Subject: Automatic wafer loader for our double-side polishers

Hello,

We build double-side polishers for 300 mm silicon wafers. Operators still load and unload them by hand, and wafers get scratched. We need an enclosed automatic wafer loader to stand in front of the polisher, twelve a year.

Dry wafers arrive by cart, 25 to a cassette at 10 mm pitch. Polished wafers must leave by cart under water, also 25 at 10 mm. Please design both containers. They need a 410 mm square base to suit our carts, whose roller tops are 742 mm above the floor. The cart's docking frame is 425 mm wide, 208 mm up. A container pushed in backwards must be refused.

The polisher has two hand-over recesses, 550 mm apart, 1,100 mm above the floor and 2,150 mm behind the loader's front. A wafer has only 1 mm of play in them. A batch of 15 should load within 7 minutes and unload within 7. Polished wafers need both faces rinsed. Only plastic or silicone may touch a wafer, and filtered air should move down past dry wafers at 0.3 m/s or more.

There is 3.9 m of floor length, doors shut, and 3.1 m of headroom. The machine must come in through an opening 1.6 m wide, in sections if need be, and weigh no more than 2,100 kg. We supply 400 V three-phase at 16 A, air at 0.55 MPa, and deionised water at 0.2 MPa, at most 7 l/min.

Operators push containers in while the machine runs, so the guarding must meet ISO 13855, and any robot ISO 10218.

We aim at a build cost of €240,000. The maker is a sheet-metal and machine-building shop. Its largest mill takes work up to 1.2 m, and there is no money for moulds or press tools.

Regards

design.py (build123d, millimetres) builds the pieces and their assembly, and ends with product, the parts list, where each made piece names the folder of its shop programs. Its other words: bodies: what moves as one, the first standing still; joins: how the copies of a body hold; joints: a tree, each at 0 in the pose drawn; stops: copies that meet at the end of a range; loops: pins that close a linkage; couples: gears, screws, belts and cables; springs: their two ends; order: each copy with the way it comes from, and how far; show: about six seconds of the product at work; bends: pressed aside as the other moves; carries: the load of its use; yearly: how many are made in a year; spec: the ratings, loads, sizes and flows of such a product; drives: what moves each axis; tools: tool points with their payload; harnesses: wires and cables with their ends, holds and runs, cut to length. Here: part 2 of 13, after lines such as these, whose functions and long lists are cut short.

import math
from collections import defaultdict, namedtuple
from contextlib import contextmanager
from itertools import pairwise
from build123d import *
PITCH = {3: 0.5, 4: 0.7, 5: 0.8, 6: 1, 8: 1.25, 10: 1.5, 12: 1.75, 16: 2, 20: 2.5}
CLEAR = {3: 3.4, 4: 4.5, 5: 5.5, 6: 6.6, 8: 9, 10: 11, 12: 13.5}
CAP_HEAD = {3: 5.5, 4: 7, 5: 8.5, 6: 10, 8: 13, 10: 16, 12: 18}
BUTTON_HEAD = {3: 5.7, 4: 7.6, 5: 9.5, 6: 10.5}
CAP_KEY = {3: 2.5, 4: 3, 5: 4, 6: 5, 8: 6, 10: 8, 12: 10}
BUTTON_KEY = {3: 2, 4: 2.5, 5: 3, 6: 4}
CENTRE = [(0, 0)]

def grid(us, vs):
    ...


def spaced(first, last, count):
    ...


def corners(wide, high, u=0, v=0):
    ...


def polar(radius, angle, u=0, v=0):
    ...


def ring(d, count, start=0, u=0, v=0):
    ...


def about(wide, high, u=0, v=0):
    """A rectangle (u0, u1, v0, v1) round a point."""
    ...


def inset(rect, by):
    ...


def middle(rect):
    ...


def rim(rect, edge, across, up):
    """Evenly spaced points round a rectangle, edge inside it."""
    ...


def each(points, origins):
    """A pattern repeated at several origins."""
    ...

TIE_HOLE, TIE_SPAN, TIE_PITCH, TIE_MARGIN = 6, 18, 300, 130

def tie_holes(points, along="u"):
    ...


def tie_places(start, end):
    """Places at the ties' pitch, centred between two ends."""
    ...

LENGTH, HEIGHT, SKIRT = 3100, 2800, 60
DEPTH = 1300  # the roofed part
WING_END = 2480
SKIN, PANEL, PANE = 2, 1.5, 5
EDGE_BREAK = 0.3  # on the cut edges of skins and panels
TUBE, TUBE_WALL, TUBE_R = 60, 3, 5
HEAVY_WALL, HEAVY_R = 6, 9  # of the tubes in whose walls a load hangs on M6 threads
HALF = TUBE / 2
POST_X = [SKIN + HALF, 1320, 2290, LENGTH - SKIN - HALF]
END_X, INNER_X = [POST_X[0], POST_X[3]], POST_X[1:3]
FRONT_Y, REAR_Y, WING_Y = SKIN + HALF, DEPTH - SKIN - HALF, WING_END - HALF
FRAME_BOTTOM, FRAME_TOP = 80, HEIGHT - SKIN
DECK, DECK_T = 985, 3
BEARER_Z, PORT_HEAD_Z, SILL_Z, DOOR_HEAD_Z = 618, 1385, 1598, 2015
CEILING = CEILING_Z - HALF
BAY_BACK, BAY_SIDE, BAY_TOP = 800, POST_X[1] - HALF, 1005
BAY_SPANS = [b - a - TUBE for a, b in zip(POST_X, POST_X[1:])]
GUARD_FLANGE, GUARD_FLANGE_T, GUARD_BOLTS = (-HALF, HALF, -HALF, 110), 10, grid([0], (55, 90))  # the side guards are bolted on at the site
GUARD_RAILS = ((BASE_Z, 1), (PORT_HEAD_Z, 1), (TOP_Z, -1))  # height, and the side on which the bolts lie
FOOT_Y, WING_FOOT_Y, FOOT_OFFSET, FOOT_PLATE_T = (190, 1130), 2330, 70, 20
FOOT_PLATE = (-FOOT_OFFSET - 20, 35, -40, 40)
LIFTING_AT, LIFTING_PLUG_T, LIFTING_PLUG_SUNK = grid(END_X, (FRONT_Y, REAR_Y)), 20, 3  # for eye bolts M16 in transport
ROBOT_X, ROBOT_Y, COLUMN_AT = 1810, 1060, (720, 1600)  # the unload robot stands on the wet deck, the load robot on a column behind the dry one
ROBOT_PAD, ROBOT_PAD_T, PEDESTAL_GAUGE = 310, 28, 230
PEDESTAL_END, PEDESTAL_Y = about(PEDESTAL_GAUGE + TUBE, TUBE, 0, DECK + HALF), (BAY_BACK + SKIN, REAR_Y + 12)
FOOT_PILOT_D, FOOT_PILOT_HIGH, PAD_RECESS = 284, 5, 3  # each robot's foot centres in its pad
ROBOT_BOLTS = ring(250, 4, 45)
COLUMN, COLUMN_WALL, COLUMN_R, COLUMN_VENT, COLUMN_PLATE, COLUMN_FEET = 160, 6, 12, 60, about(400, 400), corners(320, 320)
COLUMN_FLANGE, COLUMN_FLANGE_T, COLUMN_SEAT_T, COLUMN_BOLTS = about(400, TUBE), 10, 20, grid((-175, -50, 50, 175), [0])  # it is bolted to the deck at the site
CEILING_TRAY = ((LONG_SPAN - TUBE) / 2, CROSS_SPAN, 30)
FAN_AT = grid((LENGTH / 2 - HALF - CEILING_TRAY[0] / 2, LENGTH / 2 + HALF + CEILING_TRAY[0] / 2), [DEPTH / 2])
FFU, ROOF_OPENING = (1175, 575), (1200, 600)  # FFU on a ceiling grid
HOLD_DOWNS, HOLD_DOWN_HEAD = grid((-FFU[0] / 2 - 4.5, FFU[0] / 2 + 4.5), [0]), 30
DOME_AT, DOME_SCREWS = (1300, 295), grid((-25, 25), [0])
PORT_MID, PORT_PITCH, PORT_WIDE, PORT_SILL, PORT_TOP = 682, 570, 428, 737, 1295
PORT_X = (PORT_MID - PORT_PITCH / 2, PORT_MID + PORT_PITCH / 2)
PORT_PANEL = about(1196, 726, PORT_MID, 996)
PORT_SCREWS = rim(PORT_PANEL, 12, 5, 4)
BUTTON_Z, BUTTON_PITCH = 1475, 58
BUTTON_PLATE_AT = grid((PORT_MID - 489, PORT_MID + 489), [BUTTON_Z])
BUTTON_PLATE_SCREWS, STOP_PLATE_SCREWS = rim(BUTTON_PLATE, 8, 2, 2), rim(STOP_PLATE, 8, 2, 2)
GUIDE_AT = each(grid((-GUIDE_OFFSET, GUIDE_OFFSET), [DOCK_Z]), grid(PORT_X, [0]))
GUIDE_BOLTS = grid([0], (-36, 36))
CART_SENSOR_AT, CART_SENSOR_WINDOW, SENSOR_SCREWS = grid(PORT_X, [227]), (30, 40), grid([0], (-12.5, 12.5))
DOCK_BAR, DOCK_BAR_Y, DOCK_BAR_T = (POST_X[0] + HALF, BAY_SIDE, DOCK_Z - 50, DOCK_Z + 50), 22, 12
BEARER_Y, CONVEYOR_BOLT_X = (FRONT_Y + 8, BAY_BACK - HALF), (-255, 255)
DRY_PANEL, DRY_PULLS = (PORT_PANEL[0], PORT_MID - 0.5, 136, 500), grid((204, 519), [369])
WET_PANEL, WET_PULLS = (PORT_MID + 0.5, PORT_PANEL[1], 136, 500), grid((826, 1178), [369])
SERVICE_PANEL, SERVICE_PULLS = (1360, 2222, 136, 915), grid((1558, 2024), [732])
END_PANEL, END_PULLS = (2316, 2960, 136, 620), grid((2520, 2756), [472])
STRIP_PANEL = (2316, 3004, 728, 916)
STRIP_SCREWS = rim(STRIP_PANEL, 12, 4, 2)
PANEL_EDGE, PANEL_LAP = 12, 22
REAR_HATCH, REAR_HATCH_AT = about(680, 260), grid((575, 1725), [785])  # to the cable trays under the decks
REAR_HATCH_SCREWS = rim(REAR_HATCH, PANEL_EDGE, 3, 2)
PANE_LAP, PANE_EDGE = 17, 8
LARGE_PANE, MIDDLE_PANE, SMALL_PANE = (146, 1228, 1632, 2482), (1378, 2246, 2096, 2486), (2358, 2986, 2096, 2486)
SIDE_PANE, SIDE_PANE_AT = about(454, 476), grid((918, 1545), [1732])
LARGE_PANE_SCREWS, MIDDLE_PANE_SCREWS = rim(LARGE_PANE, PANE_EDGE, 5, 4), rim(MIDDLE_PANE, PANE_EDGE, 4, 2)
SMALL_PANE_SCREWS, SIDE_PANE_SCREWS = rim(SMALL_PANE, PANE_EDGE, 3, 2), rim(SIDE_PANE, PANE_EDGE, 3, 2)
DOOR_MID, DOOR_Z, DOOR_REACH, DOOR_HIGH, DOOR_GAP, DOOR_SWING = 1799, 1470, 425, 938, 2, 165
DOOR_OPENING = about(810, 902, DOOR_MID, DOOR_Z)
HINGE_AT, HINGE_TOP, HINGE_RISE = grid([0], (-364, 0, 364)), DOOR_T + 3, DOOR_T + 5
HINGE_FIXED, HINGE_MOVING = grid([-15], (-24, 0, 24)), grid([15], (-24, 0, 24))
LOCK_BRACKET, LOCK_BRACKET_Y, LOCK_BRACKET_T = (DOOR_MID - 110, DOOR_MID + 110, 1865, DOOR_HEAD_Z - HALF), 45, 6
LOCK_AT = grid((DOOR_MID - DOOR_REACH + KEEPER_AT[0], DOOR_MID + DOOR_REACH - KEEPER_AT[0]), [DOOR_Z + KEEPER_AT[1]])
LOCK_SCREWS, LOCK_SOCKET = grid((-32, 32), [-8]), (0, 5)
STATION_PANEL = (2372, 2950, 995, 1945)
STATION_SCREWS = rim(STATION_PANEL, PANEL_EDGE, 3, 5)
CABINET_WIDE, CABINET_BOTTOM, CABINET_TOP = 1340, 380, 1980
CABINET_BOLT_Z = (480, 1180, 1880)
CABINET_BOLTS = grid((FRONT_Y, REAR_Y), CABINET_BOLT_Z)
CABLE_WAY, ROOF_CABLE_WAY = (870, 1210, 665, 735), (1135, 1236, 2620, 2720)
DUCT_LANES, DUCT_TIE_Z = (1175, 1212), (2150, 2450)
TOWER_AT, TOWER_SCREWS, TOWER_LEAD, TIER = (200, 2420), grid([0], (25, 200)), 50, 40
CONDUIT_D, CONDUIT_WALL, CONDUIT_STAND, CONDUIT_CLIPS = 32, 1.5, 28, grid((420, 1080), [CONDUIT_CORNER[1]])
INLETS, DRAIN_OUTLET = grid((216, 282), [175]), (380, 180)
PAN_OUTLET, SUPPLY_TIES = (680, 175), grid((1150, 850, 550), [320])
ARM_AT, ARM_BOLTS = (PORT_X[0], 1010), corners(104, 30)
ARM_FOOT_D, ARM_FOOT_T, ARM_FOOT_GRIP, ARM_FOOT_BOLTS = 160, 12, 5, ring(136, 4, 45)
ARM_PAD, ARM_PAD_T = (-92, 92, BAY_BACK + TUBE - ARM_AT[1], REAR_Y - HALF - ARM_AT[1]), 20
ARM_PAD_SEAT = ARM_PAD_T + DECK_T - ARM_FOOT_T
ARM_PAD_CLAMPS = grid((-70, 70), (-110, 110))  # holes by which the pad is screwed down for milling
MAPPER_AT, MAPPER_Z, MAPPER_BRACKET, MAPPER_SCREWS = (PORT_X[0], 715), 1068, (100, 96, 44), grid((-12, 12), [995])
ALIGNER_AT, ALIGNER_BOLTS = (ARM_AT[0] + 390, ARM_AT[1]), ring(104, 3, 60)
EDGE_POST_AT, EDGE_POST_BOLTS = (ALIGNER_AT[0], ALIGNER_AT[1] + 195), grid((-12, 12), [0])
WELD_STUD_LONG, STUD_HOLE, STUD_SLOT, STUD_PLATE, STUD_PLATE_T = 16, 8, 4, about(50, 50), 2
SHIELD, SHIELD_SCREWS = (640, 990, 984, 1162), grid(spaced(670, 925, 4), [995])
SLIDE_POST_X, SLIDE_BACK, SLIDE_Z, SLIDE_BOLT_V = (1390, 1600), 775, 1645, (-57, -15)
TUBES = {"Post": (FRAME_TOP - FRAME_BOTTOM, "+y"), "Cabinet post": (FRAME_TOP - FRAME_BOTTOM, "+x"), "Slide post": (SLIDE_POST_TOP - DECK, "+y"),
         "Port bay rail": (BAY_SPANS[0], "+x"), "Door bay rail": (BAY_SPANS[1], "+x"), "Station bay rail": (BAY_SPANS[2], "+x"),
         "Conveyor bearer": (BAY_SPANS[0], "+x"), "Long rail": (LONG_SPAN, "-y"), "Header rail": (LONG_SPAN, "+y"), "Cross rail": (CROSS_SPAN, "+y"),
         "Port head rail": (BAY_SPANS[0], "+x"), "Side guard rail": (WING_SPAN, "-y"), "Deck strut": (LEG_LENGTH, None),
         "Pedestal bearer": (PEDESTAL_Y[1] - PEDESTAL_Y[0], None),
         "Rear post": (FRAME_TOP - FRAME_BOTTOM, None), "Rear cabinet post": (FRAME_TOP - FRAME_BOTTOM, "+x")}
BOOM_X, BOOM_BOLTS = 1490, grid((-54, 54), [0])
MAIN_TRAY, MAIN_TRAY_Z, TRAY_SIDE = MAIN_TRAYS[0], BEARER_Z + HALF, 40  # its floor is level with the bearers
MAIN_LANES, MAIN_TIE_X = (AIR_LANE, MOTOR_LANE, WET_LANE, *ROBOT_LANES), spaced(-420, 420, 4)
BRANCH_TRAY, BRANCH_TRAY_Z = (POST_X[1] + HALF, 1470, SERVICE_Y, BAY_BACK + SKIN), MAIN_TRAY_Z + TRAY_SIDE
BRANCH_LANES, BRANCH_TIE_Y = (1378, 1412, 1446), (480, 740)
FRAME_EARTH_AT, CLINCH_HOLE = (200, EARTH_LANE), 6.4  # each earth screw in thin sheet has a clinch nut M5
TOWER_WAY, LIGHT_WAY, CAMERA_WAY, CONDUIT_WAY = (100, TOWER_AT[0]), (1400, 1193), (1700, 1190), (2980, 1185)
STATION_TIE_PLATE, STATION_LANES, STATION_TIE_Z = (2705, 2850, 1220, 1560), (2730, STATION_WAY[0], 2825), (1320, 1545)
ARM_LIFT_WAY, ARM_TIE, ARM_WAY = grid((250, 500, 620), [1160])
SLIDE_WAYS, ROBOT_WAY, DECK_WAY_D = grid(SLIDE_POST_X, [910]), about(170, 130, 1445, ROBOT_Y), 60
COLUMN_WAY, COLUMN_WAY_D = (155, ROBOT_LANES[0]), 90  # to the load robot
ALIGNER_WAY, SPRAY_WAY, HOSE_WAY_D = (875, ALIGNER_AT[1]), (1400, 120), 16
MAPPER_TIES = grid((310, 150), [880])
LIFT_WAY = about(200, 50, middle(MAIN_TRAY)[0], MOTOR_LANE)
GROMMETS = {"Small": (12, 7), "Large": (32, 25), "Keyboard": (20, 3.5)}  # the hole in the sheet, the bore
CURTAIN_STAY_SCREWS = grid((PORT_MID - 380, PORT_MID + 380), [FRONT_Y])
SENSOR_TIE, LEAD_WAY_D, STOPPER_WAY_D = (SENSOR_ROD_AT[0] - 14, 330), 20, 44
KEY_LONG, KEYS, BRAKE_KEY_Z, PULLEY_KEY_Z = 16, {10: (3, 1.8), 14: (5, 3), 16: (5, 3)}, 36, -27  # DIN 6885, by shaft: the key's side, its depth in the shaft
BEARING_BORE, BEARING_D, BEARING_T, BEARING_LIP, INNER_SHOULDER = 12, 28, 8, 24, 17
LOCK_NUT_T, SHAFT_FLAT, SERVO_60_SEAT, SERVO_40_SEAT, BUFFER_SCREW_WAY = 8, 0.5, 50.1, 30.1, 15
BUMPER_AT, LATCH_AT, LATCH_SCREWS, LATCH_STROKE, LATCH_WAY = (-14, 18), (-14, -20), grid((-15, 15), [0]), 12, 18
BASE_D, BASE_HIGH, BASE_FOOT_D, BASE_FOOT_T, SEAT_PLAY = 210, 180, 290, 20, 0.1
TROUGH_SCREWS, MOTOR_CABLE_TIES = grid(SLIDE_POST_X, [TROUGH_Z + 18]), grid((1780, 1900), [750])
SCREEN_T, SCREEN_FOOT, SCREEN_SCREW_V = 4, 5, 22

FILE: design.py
LONG_SCREEN_SCREWS, END_SCREEN_SCREWS, APRON_WINDOW = grid((-600, -100, 600), [SCREEN_SCREW_V]), grid((-200, 200), [SCREEN_SCREW_V]), (-50, 650, 42, 105)

# ---- Service plate behind the lower middle panel, in (x, z)
REGULATOR_AT, WATER_VALVE_AT, MANIFOLD_AT = (1500, 700), (1500, 450), (1800, 730)
EJECTOR_AT, SEPARATOR_AT = (1770, 520), grid((2000, 2160), [520])
HOSE_LANE, HOSE_TIE_X, SUPPLY_TIE = 620, (1570, 1900, 2110), (1385, 370)
MANIFOLD_STATIONS, VALVES = spaced(-88, 88, 12), 7
VALVE_STATIONS, VALVE_PORT_W, EJECTOR_STATIONS = MANIFOLD_STATIONS[:VALVES], (10, 21), spaced(-27, 27, 4)
DUMP_VALVE_AT, DUMP_VALVE_SCREWS, DUMP_SOCKET = (MANIFOLD_STATIONS[9], 0), grid((-30, 30), [0]), (0, 38, 25)
# In line with the flow: (half the width, height above the plate, hose)
SERVICE_PORTS = {"Filter regulator": (27, 58, 12), "Water valve": (42, 22, 12), "Water separator": (31, 60, 6), "Valve manifold": (110, 15, 8), "Vacuum ejectors": (45, 13, 8)}
SERVICE_SCREWS, VALVE_TIE, HOSE_WINDOW = grid([0], (-50, 50)), (1620, 640), (1385, 1465, 690, 780)

# ---- Fan filter units
GASKET_FREE, GASKET_T = 6, 4  # the unit's weight and its hold-downs squeeze the foam by a third
FILTER_T, FAN_CASE_HIGH, FAN_INLET, FAN_SCREWS, PREFILTER = 70, 175, 250, ring(290, 4, 45), (400, 400, 20)
FAN_CAGE_R, FAN_CAGE_DEEP = 178, 135

# ---- Camera boom under the header
BOOM_FLANGE, BOOM_FLANGE_T, BOOM_NECK_D, BOOM_NECK_LONG, BOOM_NECK_SCREWS = about(132, 56), 12, 80, 50, grid((-28, 28), [0])
BOOM_ARM, BOOM_ARM_T, BOOM_GRIP, BOOM_KEY_WAY = (-45, 225, -30, 30), 45, 18, 12
HANGER, HANGER_LONG, HANGER_SCREWS = about(30, 50), 125, grid([0], (-14, 14))
STROBE, STROBE_DEEP, STROBE_SCREWS = (-120, 90, 42, 120), 100, grid([0], (60, 90))  # on the hanger's front, in x and z
STROBE_OUTLETS = ((75, 85), (43, 85))  # in its left end: before the hanger, high
BOOM, BOOM_T, BOOM_CAMERA_Y, LIGHT_BAR_Y, LIGHT_SCREWS = (-25, 25, -190, 520), 15, 490, (-160, -68), grid((-14, 14), [0])
LIGHT_BAR, LIGHT_SOCKET_X = (-350, 50, -17, 17), -230

# ---- Electrical cabinet; u toward the machine's front and v up from its middle, w out from the left wall
CABINET_HIGH, CABINET_Z = CABINET_TOP - CABINET_BOTTOM, (CABINET_TOP + CABINET_BOTTOM) / 2
CABINET_DEEP, CABINET_LIP, CABINET_SEAL, CABINET_DOOR_T, MULLION_WIDE = 302, 45, 6, 24, 40
CABINET_SEAL_FREE = 8  # the doors' edges squeeze the foam by a quarter
CABINET_FACE = CABINET_DEEP + CABINET_SEAL + CABINET_DOOR_T
MULLION, MULLION_SCREW_IN = about(MULLION_WIDE, CABINET_HIGH - 30), 30
MULLION_HEEL, MULLION_FLANGE, MULLION_FLANGE_LONG = MULLION_WIDE / 2 + 3 * DECK_T, 28, CABINET_HIGH - 2 * CABINET_LIP - 20
MULLION_SCREWS = grid([0], (MULLION_SCREW_IN - CABINET_HIGH / 2, CABINET_HIGH / 2 - MULLION_SCREW_IN))
CABINET_DOOR_WIDE = CABINET_WIDE / 2 - 2
CABINET_DOOR_U = (CABINET_WIDE - CABINET_DOOR_WIDE) / 2
CABINET_HINGE_IN, CABINET_HINGE_V, CABINET_SWING = 8, (-560, 560), 95
HINGE_ARM_SCREWS = grid([27], (-8, 8))
VENT, VENT_CUTOUT, VENT_U, VENT_V, LOUVRES = 204, 177, 345, -525, 17
INLET_GRILLES, SWITCH_AT, SWITCH_SCREWS = grid((670, 430), [150]), (-380, 130), grid((-55, 55), [0])  # (v, w) on the rear side
SWITCH_GLANDS, SWITCH_FOOT = grid((-26, 26), [40]), -105
HANDLE_AT, HANDLE_SCREWS = (30, 95), grid([0], (45, -140))
CABINET_LAMPS = grid((-530, -365, -200), [503])
DOOR_RIB_U, DOOR_RIB, DOOR_RIB_LONG, DOOR_TIE_V, DOOR_EARTH_V = 600, (30, 32), 1480, (-480, 330), -640
DOOR_RIB_LANE, LIP_TIE_U, LIP_TIE_V = 19, 642, (-190, 40)
DOOR_LAP = (-12, 10, -400, 0)  # the front door shuts on this strip of the rear one

# ---- Inside the cabinet
MOUNTING_PLATE, MOUNTING_PLATE_T, PLATE_STAND = (-600, 600, -440, 745), 3, 20
PLATE_FACE = SKIN + PLATE_STAND + MOUNTING_PLATE_T
PLATE_BOLTS, PLATE_EARTH_AT = rim(MOUNTING_PLATE, 20, 2, 2), (405, 124)
DIN_LONG, DIN_V, RAIL_FIXINGS = 1000, (580, 350, -230), grid((-490, 490), [0])  # mounting rail 35 x 7.5
WIRE_DUCT, WIRE_DUCT_V, DUCT_SLOT, DUCT_SLOT_PITCH, RIVET_D = (60, 80), (700, 465, 230, -110), 12, 18, 6
RISER_U, RISER_V = (DIN_LONG + WIRE_DUCT[0]) / 2 + 2, (WIRE_DUCT_V[0] + WIRE_DUCT_V[-1]) / 2
RISER_LONG, DUCT_RIVETS = WIRE_DUCT_V[0] - WIRE_DUCT_V[-1] + WIRE_DUCT[0], (-400, 0, 400)
# Mains, control and data each keep to a lane of the ducts: (across, height above the plate)
MAINS_LANE, CONTROL_LANE, DATA_LANE = (14, 32), (-13, 22), (-10, 52)
ROOF_LANE_V, WET_LANE_V, PORT_LANE_V, ROBOT_FEED_V = -310, -340, -375, -410  # field cables, tied under the terminals
PLATE_TIES = [(-530, ROOF_LANE_V), *grid((-350, -135, 110), [WET_LANE_V]), *grid((-150, 90, 240), [PORT_LANE_V]),
              *grid((-450, -145, 100, 325, 480), [ROBOT_FEED_V])]
# What snaps on the rails has a row of terminals at top and bottom; sockets lie in its front
Module = namedtuple("Module", "wide high deep poles lane sockets", defaults=(0,))
MODULES = {"Main isolator": Module(90, 90, 78, 5, MAINS_LANE), "Circuit breaker": Module(36, 85, 76, 2, MAINS_LANE),
           "Residual current breaker": Module(36, 85, 76, 2, MAINS_LANE),
           "Contactor": Module(54, 85, 100, 3, MAINS_LANE), "Power supply": Module(90, 125, 132, 6, (0, 72)),
           "Earth terminals": Module(90, 62, 56, 12, MAINS_LANE), "Fuse module": Module(108, 90, 80, 16, CONTROL_LANE),
           "Safety extension": Module(81, 100, 118, 20, CONTROL_LANE),
           "Safety relay": Module(90, 100, 118, 22, CONTROL_LANE), "PLC": Module(126, 100, 80, 24, CONTROL_LANE, 2),
           "IO module": Module(72, 100, 80, 18, CONTROL_LANE), "Network switch": Module(144, 100, 95, 24, CONTROL_LANE, 8),
           "Terminal strip": Module(360, 62, 56, 100, CONTROL_LANE)}
# Each rail's modules: (piece, its first edge, count)
RAIL_ROWS = ((("Fuse module", -468, 1), ("Power supply", -320, 1), ("Contactor", -90, 2), ("Circuit breaker", 99, 3), ("Residual current breaker", 207, 1),
              ("Circuit breaker", 243, 1), ("Earth terminals", 324, 1)),
             (("Safety extension", -495, 1), ("Safety relay", -414, 1), ("PLC", -288, 1), ("IO module", -162, 3), ("Network switch", 144, 1)),
             (("Terminal strip", -495, 2), ("Main isolator", 405, 1)))
TERMINAL_GROUP, COIL_PITCH = 20, 10
FUSE_WAYS = ("spare", "+24V_LIGHT", "+24V_LIFTS", "+24V_AXES", "+24V", "+24V_FIELD", "+24V_SCREEN", "+24V_PC")  # two poles each
DRIVE_AT, DRIVE_SCREWS, BOOK_HIGH = grid(spaced(-387, -63, 4), [65]), grid([0], (-82, 82)), 150
DRIVE_SOCKETS, COMPUTER_AT, COMPUTER_SOCKETS = (-18, 18), (189, 65), spaced(-72, 72, 5)
BOARD_AT, BOARD, BOARD_T, BOARD_R, BOARD_STAND, PLUG_PITCH = (315, DIN_V[2]), about(160, 100), 1.6, 2, 17, 3.81
BOARD_SENSORS = ("LEAK", "DRY_CART", "WET_CART", "DRY_LOAD", "WET_LOAD")
FROM_POLISHER, TO_POLISHER = ("PLATE_UP", "CARRIER_SET", "LOAD_CALL", "UNLOAD_CALL"), ("READY", "ARMS_CLEAR", "INDEX", "BATCH_DONE")
# The board's plugs: (x, the edge that they face), and their nets from pin 1
BOARD_PLUGS = {"J1": (-54, 1), **{f"J{k + 2}": (-64 + 16 * k, -1) for k in range(len(BOARD_SENSORS))}, "J7": (45, -1), "J8": (18, 1)}
BOARD_NETS = {"J1": ("+24V", "0V"), **{f"J{k + 2}": ("+24VS", name, "0V") for k, name in enumerate(BOARD_SENSORS)},
              "J7": ("+24VS", *FROM_POLISHER, *TO_POLISHER, "P24V"),
              "J8": [*(f"I_{name}" for name in BOARD_SENSORS + FROM_POLISHER), *(f"Q_{name}" for name in TO_POLISHER)][::-1]}
CONTROLLER, CONTROLLER_AT, CONTROLLER_SCREWS = (440, 220, 270), grid((-380, 90), [132]), [(-190, -80), (190, 80)]  # (u, w)
CONTROLLER_MAINS, CONTROLLER_SAFETY, CONTROLLER_NETWORK = (190, 70), (130, -10), (130, -50)
CONTROLLER_BOX, CONTROLLER_BOX_HIGH, CONTROLLER_OUTLETS = (75, 105, -106, -8), 62, {"M40": (-78, 305), "M23": (-28, 305)}
DRIVE_OUTLETS = (100, 130, 160)
GLAND_AT, POLISHER_SOCKET_AT = (450, PLATE_FACE + MAINS_LANE[1]), (BOARD_AT[0] + BOARD_PLUGS["J7"][0], PLATE_FACE + CONTROL_LANE[1])  # (u, w)
SAFETY_SOCKET_AT, PENDANT_SOCKET_AT = grid([POLISHER_SOCKET_AT[0]], (115, 195))
BODY_EARTH_AT, SUPPLY_CABLE_D, SUPPLY_LEVEL = (546, 140), 15, 275

# ---- Screens, buttons and shelf of the operator station
MONITOR_AT, MONITOR_WINDOW, MONITOR_STUDS = (2660, 1740), (410, 240), corners(460, 200)
TOUCH_AT, TOUCH_CUTOUT, TOUCH_DEEP, TOUCH_SCREWS = (2663, 1450), (310, 221), 60, grid((-120, 120), [0])
USB_AT, USB_CUTOUT = (2802, 1596), (108, 8)
SOCKET_AT, SOCKET_SCREWS = (2446, 1503), grid([0], (-30, 30))
PANEL_EARTH_AT = (SOCKET_AT[0] - 30, SOCKET_AT[1] + 85)
KEY_AT, STATION_STOP_AT = (2446, 1403), (2868, 1543)
STATION_BUTTONS = grid([2868], (1478, 1413, 1348))
HOLE_22, HOLE_16 = 22.3, 16.2  # IEC 60947-5-1 mounting holes
NICHE, NICHE_DEEP, NICHE_WAY = (2402, 2902, 1051, 1301), 140, (STATION_LANES[2], 1150)
SHELF = (496, 250, 12)
SHELF_HINGE_X, SHELF_AXIS_Y = (-150, 150), DOOR_GAP - PANEL
STAY_LINK, STAY_WIDE, STAY_T, STAY_PLAY = 113, 12, 2.5, 0.25
STAY_FOOT, STAY_HEAD, STAY_X = (-105, 28), (70, 168), 232  # (y, height above the niche's floor)
LUG_T, STAY_BOSS_T, STAY_BOSS_SCREWS = 6, 10, grid([0], (-9, 9))
KEYBOARD_Y, KEYBOARD_SCREWS, KEYBOARD_LEAD = -135, grid((-150, 150), [0]), (20, 75, 10)
MOUSE_TRAY, MOUSE_TRAY_RISE, KEYBOARD_STOPS = (0, 82, 0, 95), 40, grid((-188, 188), [-232])
CATCH_Y, CATCH_SCREWS = 14, grid((-15, 15), [0])

# ============================== PIECES ==============================
# ---- Features. Each is sketched on a plane (u, v) and runs from w0 to w1 along its normal.
XY, XZ, YZ = Plane.XY, Plane.XZ, Plane.YZ


def pad(rect, w0, w1, r=0, on=XY, mode=Mode.ADD, at=CENTRE):
    with BuildSketch(on.offset(w0)) as outline:
        with Locations(*each([middle(rect)], at)):
            if r:
                RectangleRounded(rect[1] - rect[0], rect[3] - rect[2], r)
            else:
                Rectangle(rect[1] - rect[0], rect[3] - rect[2])
    extrude(outline.sketch, w1 - w0, dir=on.z_dir, mode=mode)


def pocket(rect, w0, w1, r=0, on=XY, at=CENTRE):
    pad(rect, w0, w1, r, on, Mode.SUBTRACT, at)


def boss(d, w0, w1, at=CENTRE, on=XY, mode=Mode.ADD):
    with BuildSketch(on.offset(w0)) as outline:
        with Locations(*at):
            Circle(d / 2)
    extrude(outline.sketch, w1 - w0, dir=on.z_dir, mode=mode)


def bore(d, w0, w1, at=CENTRE, on=XY):
    boss(d, w0, w1, at, on, Mode.SUBTRACT)


def slot(d, travel, w0, w1, at=CENTRE):
    """A hole drawn out along v."""
    with BuildSketch(XY.offset(w0)) as outline:
        with Locations(*at):
            SlotCenterToCenter(travel, d, rotation=90)
    extrude(outline.sketch, w1 - w0, mode=Mode.SUBTRACT)


def hexagon(flats, w0, w1, mode=Mode.ADD):
    with BuildSketch(XY.offset(w0)) as outline:
        RegularPolygon(flats / 2, 6, major_radius=False)
    extrude(outline.sketch, w1 - w0, mode=mode)


def prism(points, w0, w1, r=0, on=XY, mode=Mode.ADD):
    with BuildSketch(on.offset(w0)) as outline:
        Polygon(*points, align=None)
        if r:
            fillet(outline.vertices(), r)
    extrude(outline.sketch, w1 - w0, dir=on.z_dir, mode=mode)


def lobe_outline(r0, r1, length):
    """Two round ends, at the origin and at u = length, joined by their tangents."""
    lean = math.degrees(math.acos((r0 - r1) / length))
    with BuildSketch() as outline:
        with BuildLine():
            ThreePointArc(polar(r0, lean), (-r0, 0), polar(r0, -lean))
            Line(polar(r0, -lean), polar(r1, -lean, length))
            ThreePointArc(polar(r1, -lean, length), (length + r1, 0), polar(r1, lean, length))
            Line(polar(r1, lean, length), polar(r0, lean))
        make_face()
    return outline.sketch


def lobe(r0, r1, length, w0, w1, mode=Mode.ADD):
    extrude(XY.offset(w0) * lobe_outline(r0, r1, length), w1 - w0, dir=XY.z_dir, mode=mode)


def turned(points, mode=Mode.ADD):
    """A profile of (radius, z) revolved about z."""
    with BuildSketch(XZ) as section:
        Polygon(*points, align=None)
    revolve(section.sketch, Axis.Z, mode=mode)


def channel(wide, high, t, length, on=XZ):
    """Sheet bent to a U with an inner radius of one thickness; its back lies on z = 0."""
    with BuildSketch(on) as section:
        with Locations((0, high)):
            RectangleRounded(wide, 2 * high, 2 * t)
            RectangleRounded(wide - 2 * t, 2 * (high - t), t, mode=Mode.SUBTRACT)
            Rectangle(wide, high, align=(Align.CENTER, Align.MIN), mode=Mode.SUBTRACT)
    extrude(section.sketch, length / 2, both=True)


def angle(wide, high, t, length, on=XZ):
    """Sheet bent to an L with an inner radius of one thickness; its heel lies on the origin."""
    with BuildSketch(on) as section:
        with Locations((wide, high)):
            RectangleRounded(2 * wide, 2 * high, 2 * t)
            RectangleRounded(2 * (wide - t), 2 * (high - t), t, mode=Mode.SUBTRACT)
        Rectangle(wide, high, align=Align.MIN, mode=Mode.INTERSECT)
    extrude(section.sketch, length / 2, both=True)


def tray(wide, long, high, t):
    """Sheet with four flanges folded up; above the corner reliefs they close to a weld gap."""
    channel(wide, high, t, long - 4 * t)
    channel(long, high, t, wide - 4 * t, YZ)
    pad(about(t, long - 2 * t - 0.4), 3 * t, high, at=grid((t / 2 - wide / 2, wide / 2 - t / 2), [0]))
    pad(about(wide - 2 * t - 0.4, t), 3 * t, high, at=grid([0], (t / 2 - long / 2, long / 2 - t / 2)))


def blank(rect, t, openings=(), holes=(), r=0, corner=3):
    """A flat sheet drawn in its wall's coordinates, with its own origin at its lower left corner. holes: (d, points)."""
    with BuildSketch(Plane((-rect[0], -rect[2], 0))) as outline:
        with Locations(middle(rect)):
            Rectangle(rect[1] - rect[0], rect[3] - rect[2])
        if r:
            fillet(outline.vertices(), r)
        for cut in openings:
            with Locations(middle(cut)):
                RectangleRounded(cut[1] - cut[0], cut[3] - cut[2], corner, mode=Mode.SUBTRACT)
        for d, points in holes:
            with Locations(*points):
                Circle(d / 2, mode=Mode.SUBTRACT)
    extrude(outline.sketch, t)


def edges_broken(flat):
    """A flat sheet with its rim and cut-outs broken on both sides, where a hand meets them."""
    with BuildPart() as sheet:
        add(flat)
        outlines = [wire.edges() for face in sheet.faces().filter_by(XY) for wire in face.wires()]
        chamfer([edge for outline in outlines if len(outline) > 1 for edge in outline], EDGE_BREAK)
    return sheet.part


def top_edges(piece, axis=Axis.Z):
    return piece.faces().sort_by(axis)[-1].outer_wire().edges()


def bottom_edges(piece, axis=Axis.Z):
    return piece.faces().sort_by(axis)[0].outer_wire().edges()


# ---- The parts list
PIECES = {}
STEEL, SHEET, ALU, ALU_SHEET = "mild steel S235", "steel DC01", "aluminium 6061-T6", "aluminium 5052-H32"
SS304, SS316 = "stainless steel 304", "stainless steel 316"
IVORY, WHITE, ROBOT_WHITE, BLACK_PAINT = "#dedbc8 paint", "#e6e8ec paint", "#d9dadd paint", "black paint"
BRIGHT, ANODISED, DARK_ANODISED = "stainless steel", "aluminium", "#2c2c32 black anodised"
TINTED, BASKET_GREY = "#3c3c48 clear", "#b8bac4 plastic"
BLACK, GREY, NATURAL, PEEK_TAN = "black plastic", "#8c8c90 plastic", "#f2f2f0 plastic", "#b8a482 plastic"


def made(name, material, finish, **more):
    def enter(function):
        PIECES[name] = {"folder": function.__name__.removeprefix("make_"), "material": material, "finish": finish, **more}
        return function
    return enter


def bought(name, article, finish, grams=None, material=None, **more):
    def enter(function):
        entry = {"bought": article, "finish": finish, "grams": grams, "material": material, **more}
        PIECES[name] = {key: value for key, value in entry.items() if value is not None}
        return function
    return enter


def thread(d, w0, w1, at=CENTRE, on=XY, male=False, pitch=None):
    return [{"male": male, "d": d, "pitch": pitch or PITCH[d], "from": list(on.from_local_coords((u, v, w0))),
             "to": list(on.from_local_coords((u, v, w1)))} for u, v in at]


# ---- Standard parts
def make_cap_screw(d, length):
    with BuildPart() as screw:
        head = CAP_HEAD[d] / 2
        turned([(0, -length), (0.38 * d, -length), (d / 2, 0.12 * d - length), (d / 2, 0), (head, 0), (head, 0.9 * d), (0.9 * head, d), (0, d)])
        hexagon(CAP_KEY[d], 0.45 * d, d, Mode.SUBTRACT)
    return screw.part


def make_button_screw(d, length):
    with BuildPart() as screw:
        head = BUTTON_HEAD[d] / 2
        turned([(0, -length), (0.38 * d, -length), (d / 2, 0.12 * d - length), (d / 2, 0), (head, 0), (head, 0.08 * d),
                (0.9 * head, 0.22 * d), (0.46 * head, 0.55 * d), (0, 0.55 * d)])
        hexagon(BUTTON_KEY[d], 0.22 * d, d, Mode.SUBTRACT)
    return screw.part


def make_set_screw(d, length):
    with BuildPart() as screw:
        turned([(0, -length), (0.38 * d, -length), (d / 2, 0.12 * d - length), (d / 2, 0), (0, 0)])
        hexagon(d / 2, -d / 2, 0, Mode.SUBTRACT)
    return screw.part


def shoulder_screw(d, length, m, threaded, head, high):
    """Its shoulder seats on z = 0; the thread points to -z, and goes in with thread locker."""
    with BuildPart() as screw:
        turned([(0, -threaded), (m / 2, -threaded), (m / 2, 0), (d / 2, 0), (d / 2, length), (head / 2, length), (head / 2, length + high), (0, length + high)])
        hexagon(d / 2, length + high / 3, length + high, Mode.SUBTRACT)
    return screw.part


def nut(d, flats, high):
    with BuildPart() as piece:
        hexagon(flats, 0, high)
        bore(d, 0, high)
    return piece.part


def sleeve(inner, outer, length):
    with BuildPart() as piece:
        boss(outer, 0, length)
        bore(inner, 0, length)
    return piece.part


def dowel(d, length):
    with BuildPart() as pin:
        boss(d, 0, length)
        chamfer(pin.edges().filter_by(GeomType.CIRCLE), d / 10)
    return pin.part


@bought("Nut M4", "ISO4032 M4", BRIGHT)
def make_nut_m4():
    return nut(4, 7, 3.2)


@bought("Flange nut M6", "self-locking flange nut M6, ISO 7043, stainless", BRIGHT, 4, SS316, threads=thread(6, 0, 9))
def make_flange_nut():  # its insert locks it, so on polypropylene it is only run down snug
    with BuildPart() as piece:
        boss(14.2, 0, 1.5)
        hexagon(10, 0, 9)
        bore(6, 0, 9)
    return piece.part


@bought("Weld stud", "capacitor discharge weld stud M6 x 16, ISO 13918 PT, stainless", BRIGHT, 4, SS316, threads=thread(6, 1.5, WELD_STUD_LONG, male=True))
def make_weld_stud():
    with BuildPart() as stud:
        boss(7.5, 0, 0.8)
        boss(6, 0, WELD_STUD_LONG)
    return stud.part


@bought("Bearing inner ring", "BEARING 6001-2RS", BRIGHT)
def make_bearing_inner_ring():
    return sleeve(BEARING_BORE, 17.1, BEARING_T)


@bought("Bearing outer ring", "BEARING 6001-2RS", BRIGHT)
def make_bearing_outer_ring():
    with BuildPart() as piece:
        boss(BEARING_D, 0, BEARING_T)
        chamfer(piece.edges().filter_by(GeomType.CIRCLE), 0.3)
        bore(17.7, 0, BEARING_T)
    return piece.part


@bought("Bearing lock nut", "self-locking slotted round nut M12 x 1", BRIGHT, 12, SS304, threads=thread(BEARING_BORE, 0, LOCK_NUT_T, pitch=1))
def make_bearing_lock_nut():
    r, nose_r = BEARING_BORE / 2, INNER_SHOULDER / 2
    with BuildPart() as piece:
        turned([(r, 0), (nose_r, 0), (nose_r, 1), (10.5, 1), (10.5, LOCK_NUT_T), (r, LOCK_NUT_T)])
        pocket(about(3, 3), 1, LOCK_NUT_T, at=ring(21, 4))
    return piece.part


def shaft_flat(d, z0, z1):
    """For a set screw that comes from +x."""
    pocket((d / 2 - SHAFT_FLAT, d, -d, d), z0, z1)


def key_shape(side, x0, x1, z=0, mode=Mode.ADD):
    with BuildSketch(YZ.offset(x0)) as outline:
        with Locations((0, z)):
            SlotOverall(KEY_LONG, side, rotation=90)
    extrude(outline.sketch, x1 - x0, dir=YZ.z_dir, mode=mode)


def key_seat(d, z):
    """In a shaft, opposite its flat."""
    side, deep = KEYS[d]
    key_shape(side, -d, deep - d / 2, z, Mode.SUBTRACT)


def keyway(d, z0, z1):
    side, deep = KEYS[d]
    pocket((deep - side - d / 2 - 0.2, 0, -side / 2 - 0.01, side / 2 + 0.01), z0, z1)


def parallel_key(side):
    with BuildPart() as key:
        key_shape(side, -side, 0)
    return key.part


@bought("Key 3", "parallel key 3 x 3 x 16", BRIGHT, 1, "steel C45")
def make_key_3():
    return parallel_key(3)


@bought("Key 5", "parallel key 5 x 5 x 16", BRIGHT, 3, "steel C45")
def make_key_5():
    return parallel_key(5)


# ---- Frame
def tube(name, front=(), left=(), d=6, heavy=False, guard=False):
    """Square tube along z; tapped holes (across, along) in the wall that faces -y and in the one that faces -x.
    One without tie holes has a vent in the wall that faces +x; one that carries a side guard has M8 threads in the wall that faces +y."""
    length, ties = TUBES[name]
    wall, r = (HEAVY_WALL, HEAVY_R) if heavy else (TUBE_WALL, TUBE_R)
    with BuildPart() as piece:
        pad(about(TUBE, TUBE), 0, length, r)
        pocket(inset(about(TUBE, TUBE), wall), 0, length, r - wall)
        if front:
            bore(d, HALF - wall, HALF, front, XZ)
        if left:
            bore(d, -HALF, wall - HALF, left, YZ)
        if guard:
            bore(8, -HALF, wall - HALF, [(u, z + side * v - FRAME_BOTTOM) for z, side in GUARD_RAILS for u, v in GUARD_BOLTS], XZ)
        holes = tie_holes(grid([0], tie_places(0, length)), "v") if ties else [(0, length / 2)]
        plane, start = {"+x": (YZ, HALF - wall), "+y": (XZ, -HALF), "-y": (XZ, HALF - wall)}[ties or "+x"]
        bore(TIE_HOLE, start, start + wall, holes, plane)
    return piece.part


@made("Post", STEEL, IVORY)
def make_post():
    return tube("Post")


@made("Cabinet post", STEEL, IVORY)
def make_cabinet_post():
    return tube("Cabinet post", left=[(0, z - FRAME_BOTTOM) for z in CABINET_BOLT_Z], heavy=True)


@made("Rear cabinet post", STEEL, IVORY)
def make_rear_cabinet_post():
    return tube("Rear cabinet post", left=[(0, z - FRAME_BOTTOM) for z in CABINET_BOLT_Z], heavy=True, guard=True)


@made("Rear post", STEEL, IVORY)
def make_rear_post():
    return tube("Rear post", heavy=True, guard=True)


@made("Side guard flange", STEEL, IVORY)
def make_side_guard_flange():
    with BuildPart() as flange:
        pad(GUARD_FLANGE, 0, GUARD_FLANGE_T, TUBE_R)
        bore(CLEAR[8], 0, GUARD_FLANGE_T, GUARD_BOLTS)
    return flange.part


@made("Port bay rail", STEEL, IVORY)
def make_port_bay_rail():
    return tube("Port bay rail")


@made("Port head rail", STEEL, IVORY)
def make_port_head_rail():
    return tube("Port head rail", front=[(0, x - POST_X[0] - HALF) for x, _ in CURTAIN_STAY_SCREWS], heavy=True)


@made("Door bay rail", STEEL, IVORY)
def make_door_bay_rail():
    return tube("Door bay rail")


@made("Station bay rail", STEEL, IVORY)
def make_station_bay_rail():
    return tube("Station bay rail")


@made("Conveyor bearer", STEEL, IVORY)
def make_conveyor_bearer():
    """Hoses are tied along its underside, and the lifts' cables across it."""
    ties = tie_holes(grid([0], tie_places(0, BAY_SPANS[0])), "v") + tie_holes([(0, BAY_SPANS[0] / 2)])
    with BuildPart() as bearer:
        add(tube("Conveyor bearer", front=[(0, BAY_SIDE - x - u) for x in PORT_X for u in CONVEYOR_BOLT_X]))
        bore(TIE_HOLE, -HALF, TUBE_WALL - HALF, ties, XZ)
    return bearer.part


@made("Long rail", STEEL, IVORY)
def make_long_rail():
    return tube("Long rail")


@made("Header rail", STEEL, IVORY)
def make_header_rail():
    return tube("Header rail", front=[(0, BOOM_X + u - END_X[0] - HALF) for u, _ in BOOM_BOLTS], heavy=True)


@made("Cross rail", STEEL, IVORY)
def make_cross_rail():
    return tube("Cross rail")


@made("Side guard rail", STEEL, IVORY)
def make_side_guard_rail():
    return tube("Side guard rail")


@made("Deck strut", STEEL, IVORY)
def make_deck_strut():
    return tube("Deck strut")


@made("Pedestal bearer", STEEL, IVORY)
def make_pedestal_bearer():
    return tube("Pedestal bearer")


@made("Slide post", STEEL, IVORY)
def make_slide_post():
    return tube("Slide post", front=[(0, SLIDE_Z + v - DECK) for v in SLIDE_BOLT_V] + [(0, TROUGH_SCREWS[0][1] - DECK)], heavy=True)


def lifting_plug(wall, r):
    with BuildPart() as plug:
        pad(inset(about(TUBE, TUBE), wall + 0.05), 0, LIFTING_PLUG_T, r - wall + 1)
        bore(16, 0, LIFTING_PLUG_T)
    return plug.part


@made("Lifting plug", STEEL, IVORY)
def make_lifting_plug():
    return lifting_plug(TUBE_WALL, TUBE_R)


@made("Cabinet post plug", STEEL, IVORY)
def make_cabinet_post_plug():
    return lifting_plug(HEAVY_WALL, HEAVY_R)


def in_middle(rect, points):
    return [(u - middle(rect)[0], v - middle(rect)[1]) for u, v in points]


@made("Main cable tray", SHEET, IVORY)
def make_main_cable_tray():
    with BuildPart() as piece:
        channel(MAIN_TRAY[3] - MAIN_TRAY[2], TRAY_SIDE, SKIN, MAIN_TRAY[1] - MAIN_TRAY[0], YZ)
        bore(TIE_HOLE, 0, SKIN, tie_holes(grid(MAIN_TIE_X, [y - middle(MAIN_TRAY)[1] for y in MAIN_LANES])))
        bore(CLINCH_HOLE, 0, SKIN, in_middle(MAIN_TRAY, [FRAME_EARTH_AT]))
        pocket(LIFT_WAY, 0, SKIN, 20, at=in_middle(MAIN_TRAY, CENTRE))
    return piece.part


@made("Branch cable tray", SHEET, IVORY)
def make_branch_cable_tray():
    with BuildPart() as piece:
        channel(BRANCH_TRAY[1] - BRANCH_TRAY[0], TRAY_SIDE, SKIN, BRANCH_TRAY[3] - BRANCH_TRAY[2])
        bore(TIE_HOLE, 0, SKIN, in_middle(BRANCH_TRAY, tie_holes(grid(BRANCH_LANES, BRANCH_TIE_Y), "v")))
    return piece.part


def grommet(size, t):
    """Its groove takes a sheet that lies from z = 0 to t."""
    hole, inner = (d / 2 for d in GROMMETS[size])
    with BuildPart() as piece:
        turned([(inner, -2), (hole, -2), (hole + 1, 0), (hole, 0), (hole, t), (hole + 1, t), (hole, t + 2), (inner, t + 2)])
    return piece.part


@bought("Small grommet", "cable grommet 7 for a hole of 12 in sheet of 2", "black rubber", 1, "rubber EPDM")
def make_small_grommet():
    return grommet("Small", SKIN)


@bought("Large grommet", "cable grommet 25 for a hole of 32 in sheet of 2", "black rubber", 4, "rubber EPDM")
def make_large_grommet():
    return grommet("Large", SKIN)


@bought("Large deck grommet", "cable grommet 25 for a hole of 32 in sheet of 3", "black rubber", 4, "rubber EPDM")
def make_large_deck_grommet():
    return grommet("Large", DECK_T)


def edge_trim(rect, t):
    opening = about(rect[1] - rect[0], rect[3] - rect[2])
    with BuildPart() as trim:
        pad(opening, 0, t, 3)
        for start in (-1.5, t):
            pad(inset(opening, -3), start, start + 1.5, 6)
        pocket(inset(opening, 2), -2, t + 2, 1)
    return trim.part


@bought("Cable way trim", "edge protection strip for sheet of 4", "black rubber", 25, "rubber EPDM")
def make_cable_way_trim():
    return edge_trim(CABLE_WAY, 2 * SKIN)


@bought("Roof way trim", "edge protection strip for sheet of 2", "black rubber", 10, "rubber EPDM")
def make_roof_way_trim():
    return edge_trim(ROOF_CABLE_WAY, SKIN)


@bought("Earth screw", "ISO4762 M5x8", BRIGHT)
def make_earth_screw():
    return make_cap_screw(5, 8)


@bought("Clinch nut", "CLINCH M5", "zinc steel")
def make_clinch_nut():
    with BuildPart() as piece:
        boss(8.7, 0, 2)
        boss(CLINCH_HOLE, -0.9, 0)
        bore(5, -0.9, 2)
    return piece.part


@made("Foot plate", STEEL, IVORY)
def make_foot_plate():
    with BuildPart() as plate:
        pad(FOOT_PLATE, 0, FOOT_PLATE_T, 8)
        bore(20, 0, FOOT_PLATE_T)
    return plate.part

@bought("Levelling foot", "levelling foot M20 x 110, pad 80 with anchor lug, with lock nut", BRIGHT, 880, SS304,
        threads=thread(20, FRAME_BOTTOM - FOOT_PLATE_T, 130, male=True))
def make_levelling_foot():
    with BuildPart() as foot:
        turned([(0, 0), (40, 0), (40, 8), (16, 20), (10, 20), (10, 130), (0, 130)])
        pad((-16, 16, 0, 72), 0, 8, 10)
        bore(CLEAR[12], 0, 8, [(0, 56)])  # for a floor anchor M12
        hexagon(24, 20, 32)
        hexagon(30, FRAME_BOTTOM - FOOT_PLATE_T - 18, FRAME_BOTTOM - FOOT_PLATE_T)
    return foot.part


@made("Robot column", STEEL, IVORY)
def make_robot_column():
    section, long = about(COLUMN, COLUMN), DECK + TUBE - FRAME_BOTTOM
    with BuildPart() as column:
        pad(section, 0, long, COLUMN_R)
        pocket(inset(section, COLUMN_WALL), 0, long, COLUMN_R - COLUMN_WALL)
    return column.part


@made("Column plate", STEEL, IVORY)
def make_column_plate():
    with BuildPart() as plate:
        pad(COLUMN_PLATE, 0, FOOT_PLATE_T, 30)
        bore(20, 0, FOOT_PLATE_T, COLUMN_FEET)
        bore(COLUMN_VENT, 0, FOOT_PLATE_T)
    return edges_broken(plate.part)


def column_bar(t, hole):
    with BuildPart() as bar:
        pad(COLUMN_FLANGE, 0, t)
        bore(hole, 0, t, COLUMN_BOLTS)
    return bar.part


@made("Column flange", STEEL, IVORY)
def make_column_flange():
    return column_bar(COLUMN_FLANGE_T, CLEAR[8])


@made("Column seat", STEEL, IVORY)
def make_column_seat():  # over the deck's rear rail
    return column_bar(COLUMN_SEAT_T, 8)


@made("Robot pad", STEEL, IVORY)
def make_robot_pad():
    with BuildPart() as plate:
        pad(about(ROBOT_PAD, ROBOT_PAD), 0, ROBOT_PAD_T, 15)
        bore(100, 0, ROBOT_PAD_T)
        bore(FOOT_PILOT_D + SEAT_PLAY, ROBOT_PAD_T - PAD_RECESS, ROBOT_PAD_T)
        bore(12, 0, ROBOT_PAD_T, ROBOT_BOLTS)
    return plate.part


@made("Arm pad", STEEL, IVORY)
def make_arm_pad():
    """It bridges the rails under the dry deck. It is milled first, and welded at its ends only, 70 and more from the seat."""
    with BuildPart() as plate:
        pad(ARM_PAD, 0, ARM_PAD_T, 5)
        bore(ARM_FOOT_D + SEAT_PLAY, ARM_PAD_SEAT, ARM_PAD_T)
        bore(6, 0, ARM_PAD_SEAT, ARM_FOOT_BOLTS)
        bore(CLEAR[6], 0, ARM_PAD_T, ARM_PAD_CLAMPS)
    return plate.part


@made("Pedestal end plate", SHEET, IVORY)
def make_pedestal_end_plate():  # no hollow stays open above the deck
    return plain_sheet(PEDESTAL_END)


@made("Post cap", SHEET, IVORY)
def make_post_cap():
    with BuildPart() as cap:
        pad(inset(about(TUBE, TUBE), 1), 0, SKIN, HEAVY_R - 1)
    return cap.part


@made("Dock bar", STEEL, BLACK_PAINT)
def make_dock_bar():
    with BuildPart() as bar:
        blank(DOCK_BAR, DOCK_BAR_T, holes=[(8, each(GUIDE_BOLTS, GUIDE_AT)), (3, each(SENSOR_SCREWS, CART_SENSOR_AT)),
                                           (14, CART_SENSOR_AT), (LATCH_WAY, each([LATCH_AT], GUIDE_AT[1::2]))])
    return bar.part


@made("Lock bracket", STEEL, IVORY)
def make_lock_bracket():
    with BuildPart() as bracket:
        blank(LOCK_BRACKET, LOCK_BRACKET_T, holes=[(4, each(LOCK_SCREWS, LOCK_AT)), (24, each([LOCK_SOCKET], LOCK_AT))])
    return bracket.part


# ---- Skin, decks and ceiling
# The front is three sheets, butt-welded over the posts and dressed flush before coating
PORT_SKIN, DOOR_SKIN, STATION_SKIN = ((a, b, SKIRT, HEIGHT) for a, b in zip([0, *INNER_X], [*INNER_X, LENGTH]))
END_SKIN, WING_SKIN = (SKIN, REAR_Y + HALF, SKIRT, HEIGHT), (REAR_Y + HALF + 1, WING_END, SKIRT, HEIGHT)
REAR_SKIN, HEADER_SKIN = ((END_X[0] + HALF + 1, END_X[1] - HALF - 1, *span) for span in ((SKIRT, DECK), (CEILING, HEIGHT)))
ROOF_SHEET = (SKIN, LENGTH / 2, SKIN, DEPTH - SKIN)
DRY_DECK, WET_DECK = (END_X[0] + HALF, POST_X[1], BAY_BACK, DEPTH - SKIN), (POST_X[1], END_X[1] - HALF, FRONT_Y + HALF, DEPTH - SKIN)
BAY_BACK_WALL = (END_X[0] + HALF, BAY_SIDE - SKIN, BEARER_Z + HALF, BAY_TOP)
BAY_SIDE_WALL = (FRONT_Y, BAY_BACK, BEARER_Z + HALF, BAY_TOP)


def panel_screws(*panels):
    return [p for panel in panels for p in rim(panel, PANEL_EDGE, 2, 2)]


@made("Port bay skin", SHEET, IVORY)
def make_port_bay_skin():
    with BuildPart() as skin:
        openings = [inset(LARGE_PANE, PANE_LAP), *(inset(panel, PANEL_LAP) for panel in (PORT_PANEL, DRY_PANEL, WET_PANEL)),
                    *(about(170, 60, *at) for at in BUTTON_PLATE_AT), about(60, 60, PORT_MID, BUTTON_Z)]
        tapped = (LARGE_PANE_SCREWS + PORT_SCREWS + panel_screws(DRY_PANEL, WET_PANEL) + each(BUTTON_PLATE_SCREWS, BUTTON_PLATE_AT)
                  + each(STOP_PLATE_SCREWS, [(PORT_MID, BUTTON_Z)]))
        blank(PORT_SKIN, SKIN, openings, [(4, tapped)])
    return edges_broken(skin.part)


@made("Door bay skin", SHEET, IVORY)
def make_door_bay_skin():
    def both_sides(points):
        return [(DOOR_MID + side * (DOOR_REACH - u), DOOR_Z + v) for side in (-1, 1) for u, v in each(points, HINGE_AT)]
    with BuildPart() as skin:
        notches = [about(26, 66, *at) for at in both_sides([(20, 0)])]
        blank(DOOR_SKIN, SKIN, [inset(MIDDLE_PANE, PANE_LAP), DOOR_OPENING, inset(SERVICE_PANEL, PANEL_LAP), *notches],
              [(4, MIDDLE_PANE_SCREWS + panel_screws(SERVICE_PANEL) + both_sides(HINGE_FIXED))])
    return edges_broken(skin.part)


@made("Station bay skin", SHEET, IVORY)
def make_station_bay_skin():
    with BuildPart() as skin:
        blank(STATION_SKIN, SKIN, [inset(SMALL_PANE, PANE_LAP), inset(STATION_PANEL, 19), inset(END_PANEL, PANEL_LAP), inset(STRIP_PANEL, PANEL_LAP)],
              [(4, SMALL_PANE_SCREWS + STATION_SCREWS + STRIP_SCREWS + panel_screws(END_PANEL))])
    return edges_broken(skin.part)


@made("Left skin", SHEET, IVORY)
def make_left_skin():
    with BuildPart() as skin:
        blank(END_SKIN, SKIN, [CABLE_WAY, ROOF_CABLE_WAY],
              [(9, CABINET_BOLTS), (CLEAR[4], each(TOWER_SCREWS, [TOWER_AT])), (LEAD_WAY_D, each([(0, TOWER_LEAD)], [TOWER_AT])),
               (20.5, [*INLETS, PAN_OUTLET]), (40.5, [DRAIN_OUTLET]), (TIE_HOLE, tie_holes(grid(DUCT_LANES, DUCT_TIE_Z), "v") + tie_holes(SUPPLY_TIES))])
    return edges_broken(skin.part)


def windowed_skin(rect, at, holes=()):
    with BuildPart() as skin:
        blank(rect, SKIN, [inset(about(2 * SIDE_PANE[1], 2 * SIDE_PANE[3], *at), PANE_LAP)], [(4, each(SIDE_PANE_SCREWS, [at])), *holes])
    return skin.part


@made("Right skin", SHEET, IVORY)
def make_right_skin():
    return edges_broken(windowed_skin(END_SKIN, SIDE_PANE_AT[0], [(CLEAR[4], CONDUIT_CLIPS)]))


@made("Right side guard", SHEET, IVORY)
def make_right_side_guard():
    return edges_broken(windowed_skin(WING_SKIN, SIDE_PANE_AT[1]))


def plain_sheet(rect, t=SKIN):
    with BuildPart() as sheet:
        blank(rect, t)
    return sheet.part


@made("Left side guard", SHEET, IVORY)
def make_left_side_guard():
    return edges_broken(plain_sheet(WING_SKIN))


@made("Rear skin", SHEET, IVORY)
def make_rear_skin():
    """An ear on its upper edge closes the unload robot's pedestal."""
    with BuildPart() as skin:
        blank(REAR_SKIN, SKIN, [inset(about(2 * REAR_HATCH[1], 2 * REAR_HATCH[3], *at), PANEL_LAP) for at in REAR_HATCH_AT],
              [(4, each(REAR_HATCH_SCREWS, REAR_HATCH_AT))])
        pad(PEDESTAL_END, 0, SKIN, at=[(ROBOT_X - REAR_SKIN[0], -REAR_SKIN[2])])
    return edges_broken(skin.part)


@made("Rear hatch", SHEET, IVORY)
def make_rear_hatch():
    return edges_broken(screwed_sheet(REAR_HATCH, PANEL, REAR_HATCH_SCREWS))


@made("Header skin", SHEET, IVORY)
def make_header_skin():
    return edges_broken(plain_sheet(HEADER_SKIN))


@made("Bay side wall", SHEET, IVORY)
def make_bay_side_wall():
    return plain_sheet(BAY_SIDE_WALL)


@made("Bay back wall", SHEET, IVORY)
def make_bay_back_wall():
    with BuildPart() as wall:
        blank(BAY_BACK_WALL, SKIN, holes=[(4, SHIELD_SCREWS + each(MAPPER_SCREWS, [(MAPPER_AT[0], 0)])), (TIE_HOLE, tie_holes(MAPPER_TIES))])
    return wall.part


@made("Splash shield", SHEET, IVORY)
def make_splash_shield():
    with BuildPart() as shield:
        blank(SHIELD, PANEL, holes=[(CLEAR[4], SHIELD_SCREWS)], r=4)
    return shield.part


@made("Roof sheet", SHEET, IVORY)
def make_roof_sheet():
    with BuildPart() as roof:
        notches = [about(HOLD_DOWN_HEAD + 10, HOLD_DOWN_HEAD + 30, *at) for at in each(HOLD_DOWNS, FAN_AT[:1])]
        blank(ROOF_SHEET, SKIN, [about(*ROOF_OPENING, *FAN_AT[0]), *notches], [(40, LIFTING_AT[::2])])
    return edges_broken(roof.part)


def ceiling_tray(at, holes):
    with BuildPart() as ceiling:
        tray(*CEILING_TRAY, SKIN)
        pocket(inset(about(*FFU), 15), 0, SKIN, 3)
        bore(4, 0, SKIN, HOLD_DOWNS)
        for d, points in holes:
            bore(d, 0, SKIN, each(points, [(-at[0], -at[1])]))
    return ceiling.part


@made("Ceiling tray", SHEET, IVORY)
def make_ceiling_tray():
    return ceiling_tray(FAN_AT[0], [(CLEAR[4], each(DOME_SCREWS, [DOME_AT])), (24, [DOME_AT]), (GROMMETS["Small"][0], [TOWER_WAY, LIGHT_WAY])])


@made("Wet bay ceiling tray", SHEET, IVORY)
def make_wet_bay_ceiling_tray():
    return ceiling_tray(FAN_AT[1], [(GROMMETS["Small"][0], [CAMERA_WAY]), (GROMMETS["Large"][0], [CONDUIT_WAY])])


@made("Dry deck", SHEET, IVORY)
def make_dry_deck():
    with BuildPart() as deck:
        blank(DRY_DECK, DECK_T, holes=[(ARM_FOOT_D + 6, [ARM_AT]), (5, each(ALIGNER_BOLTS, [ALIGNER_AT])),
                                       (CLEAR[5], each(EDGE_POST_BOLTS, [EDGE_POST_AT])), (DECK_WAY_D, [ARM_LIFT_WAY, ARM_WAY, ALIGNER_AT]),
                                       (HOSE_WAY_D, [ALIGNER_WAY]), (COLUMN_WAY_D, [COLUMN_WAY]), (TIE_HOLE, tie_holes([ARM_TIE]))])
    return deck.part
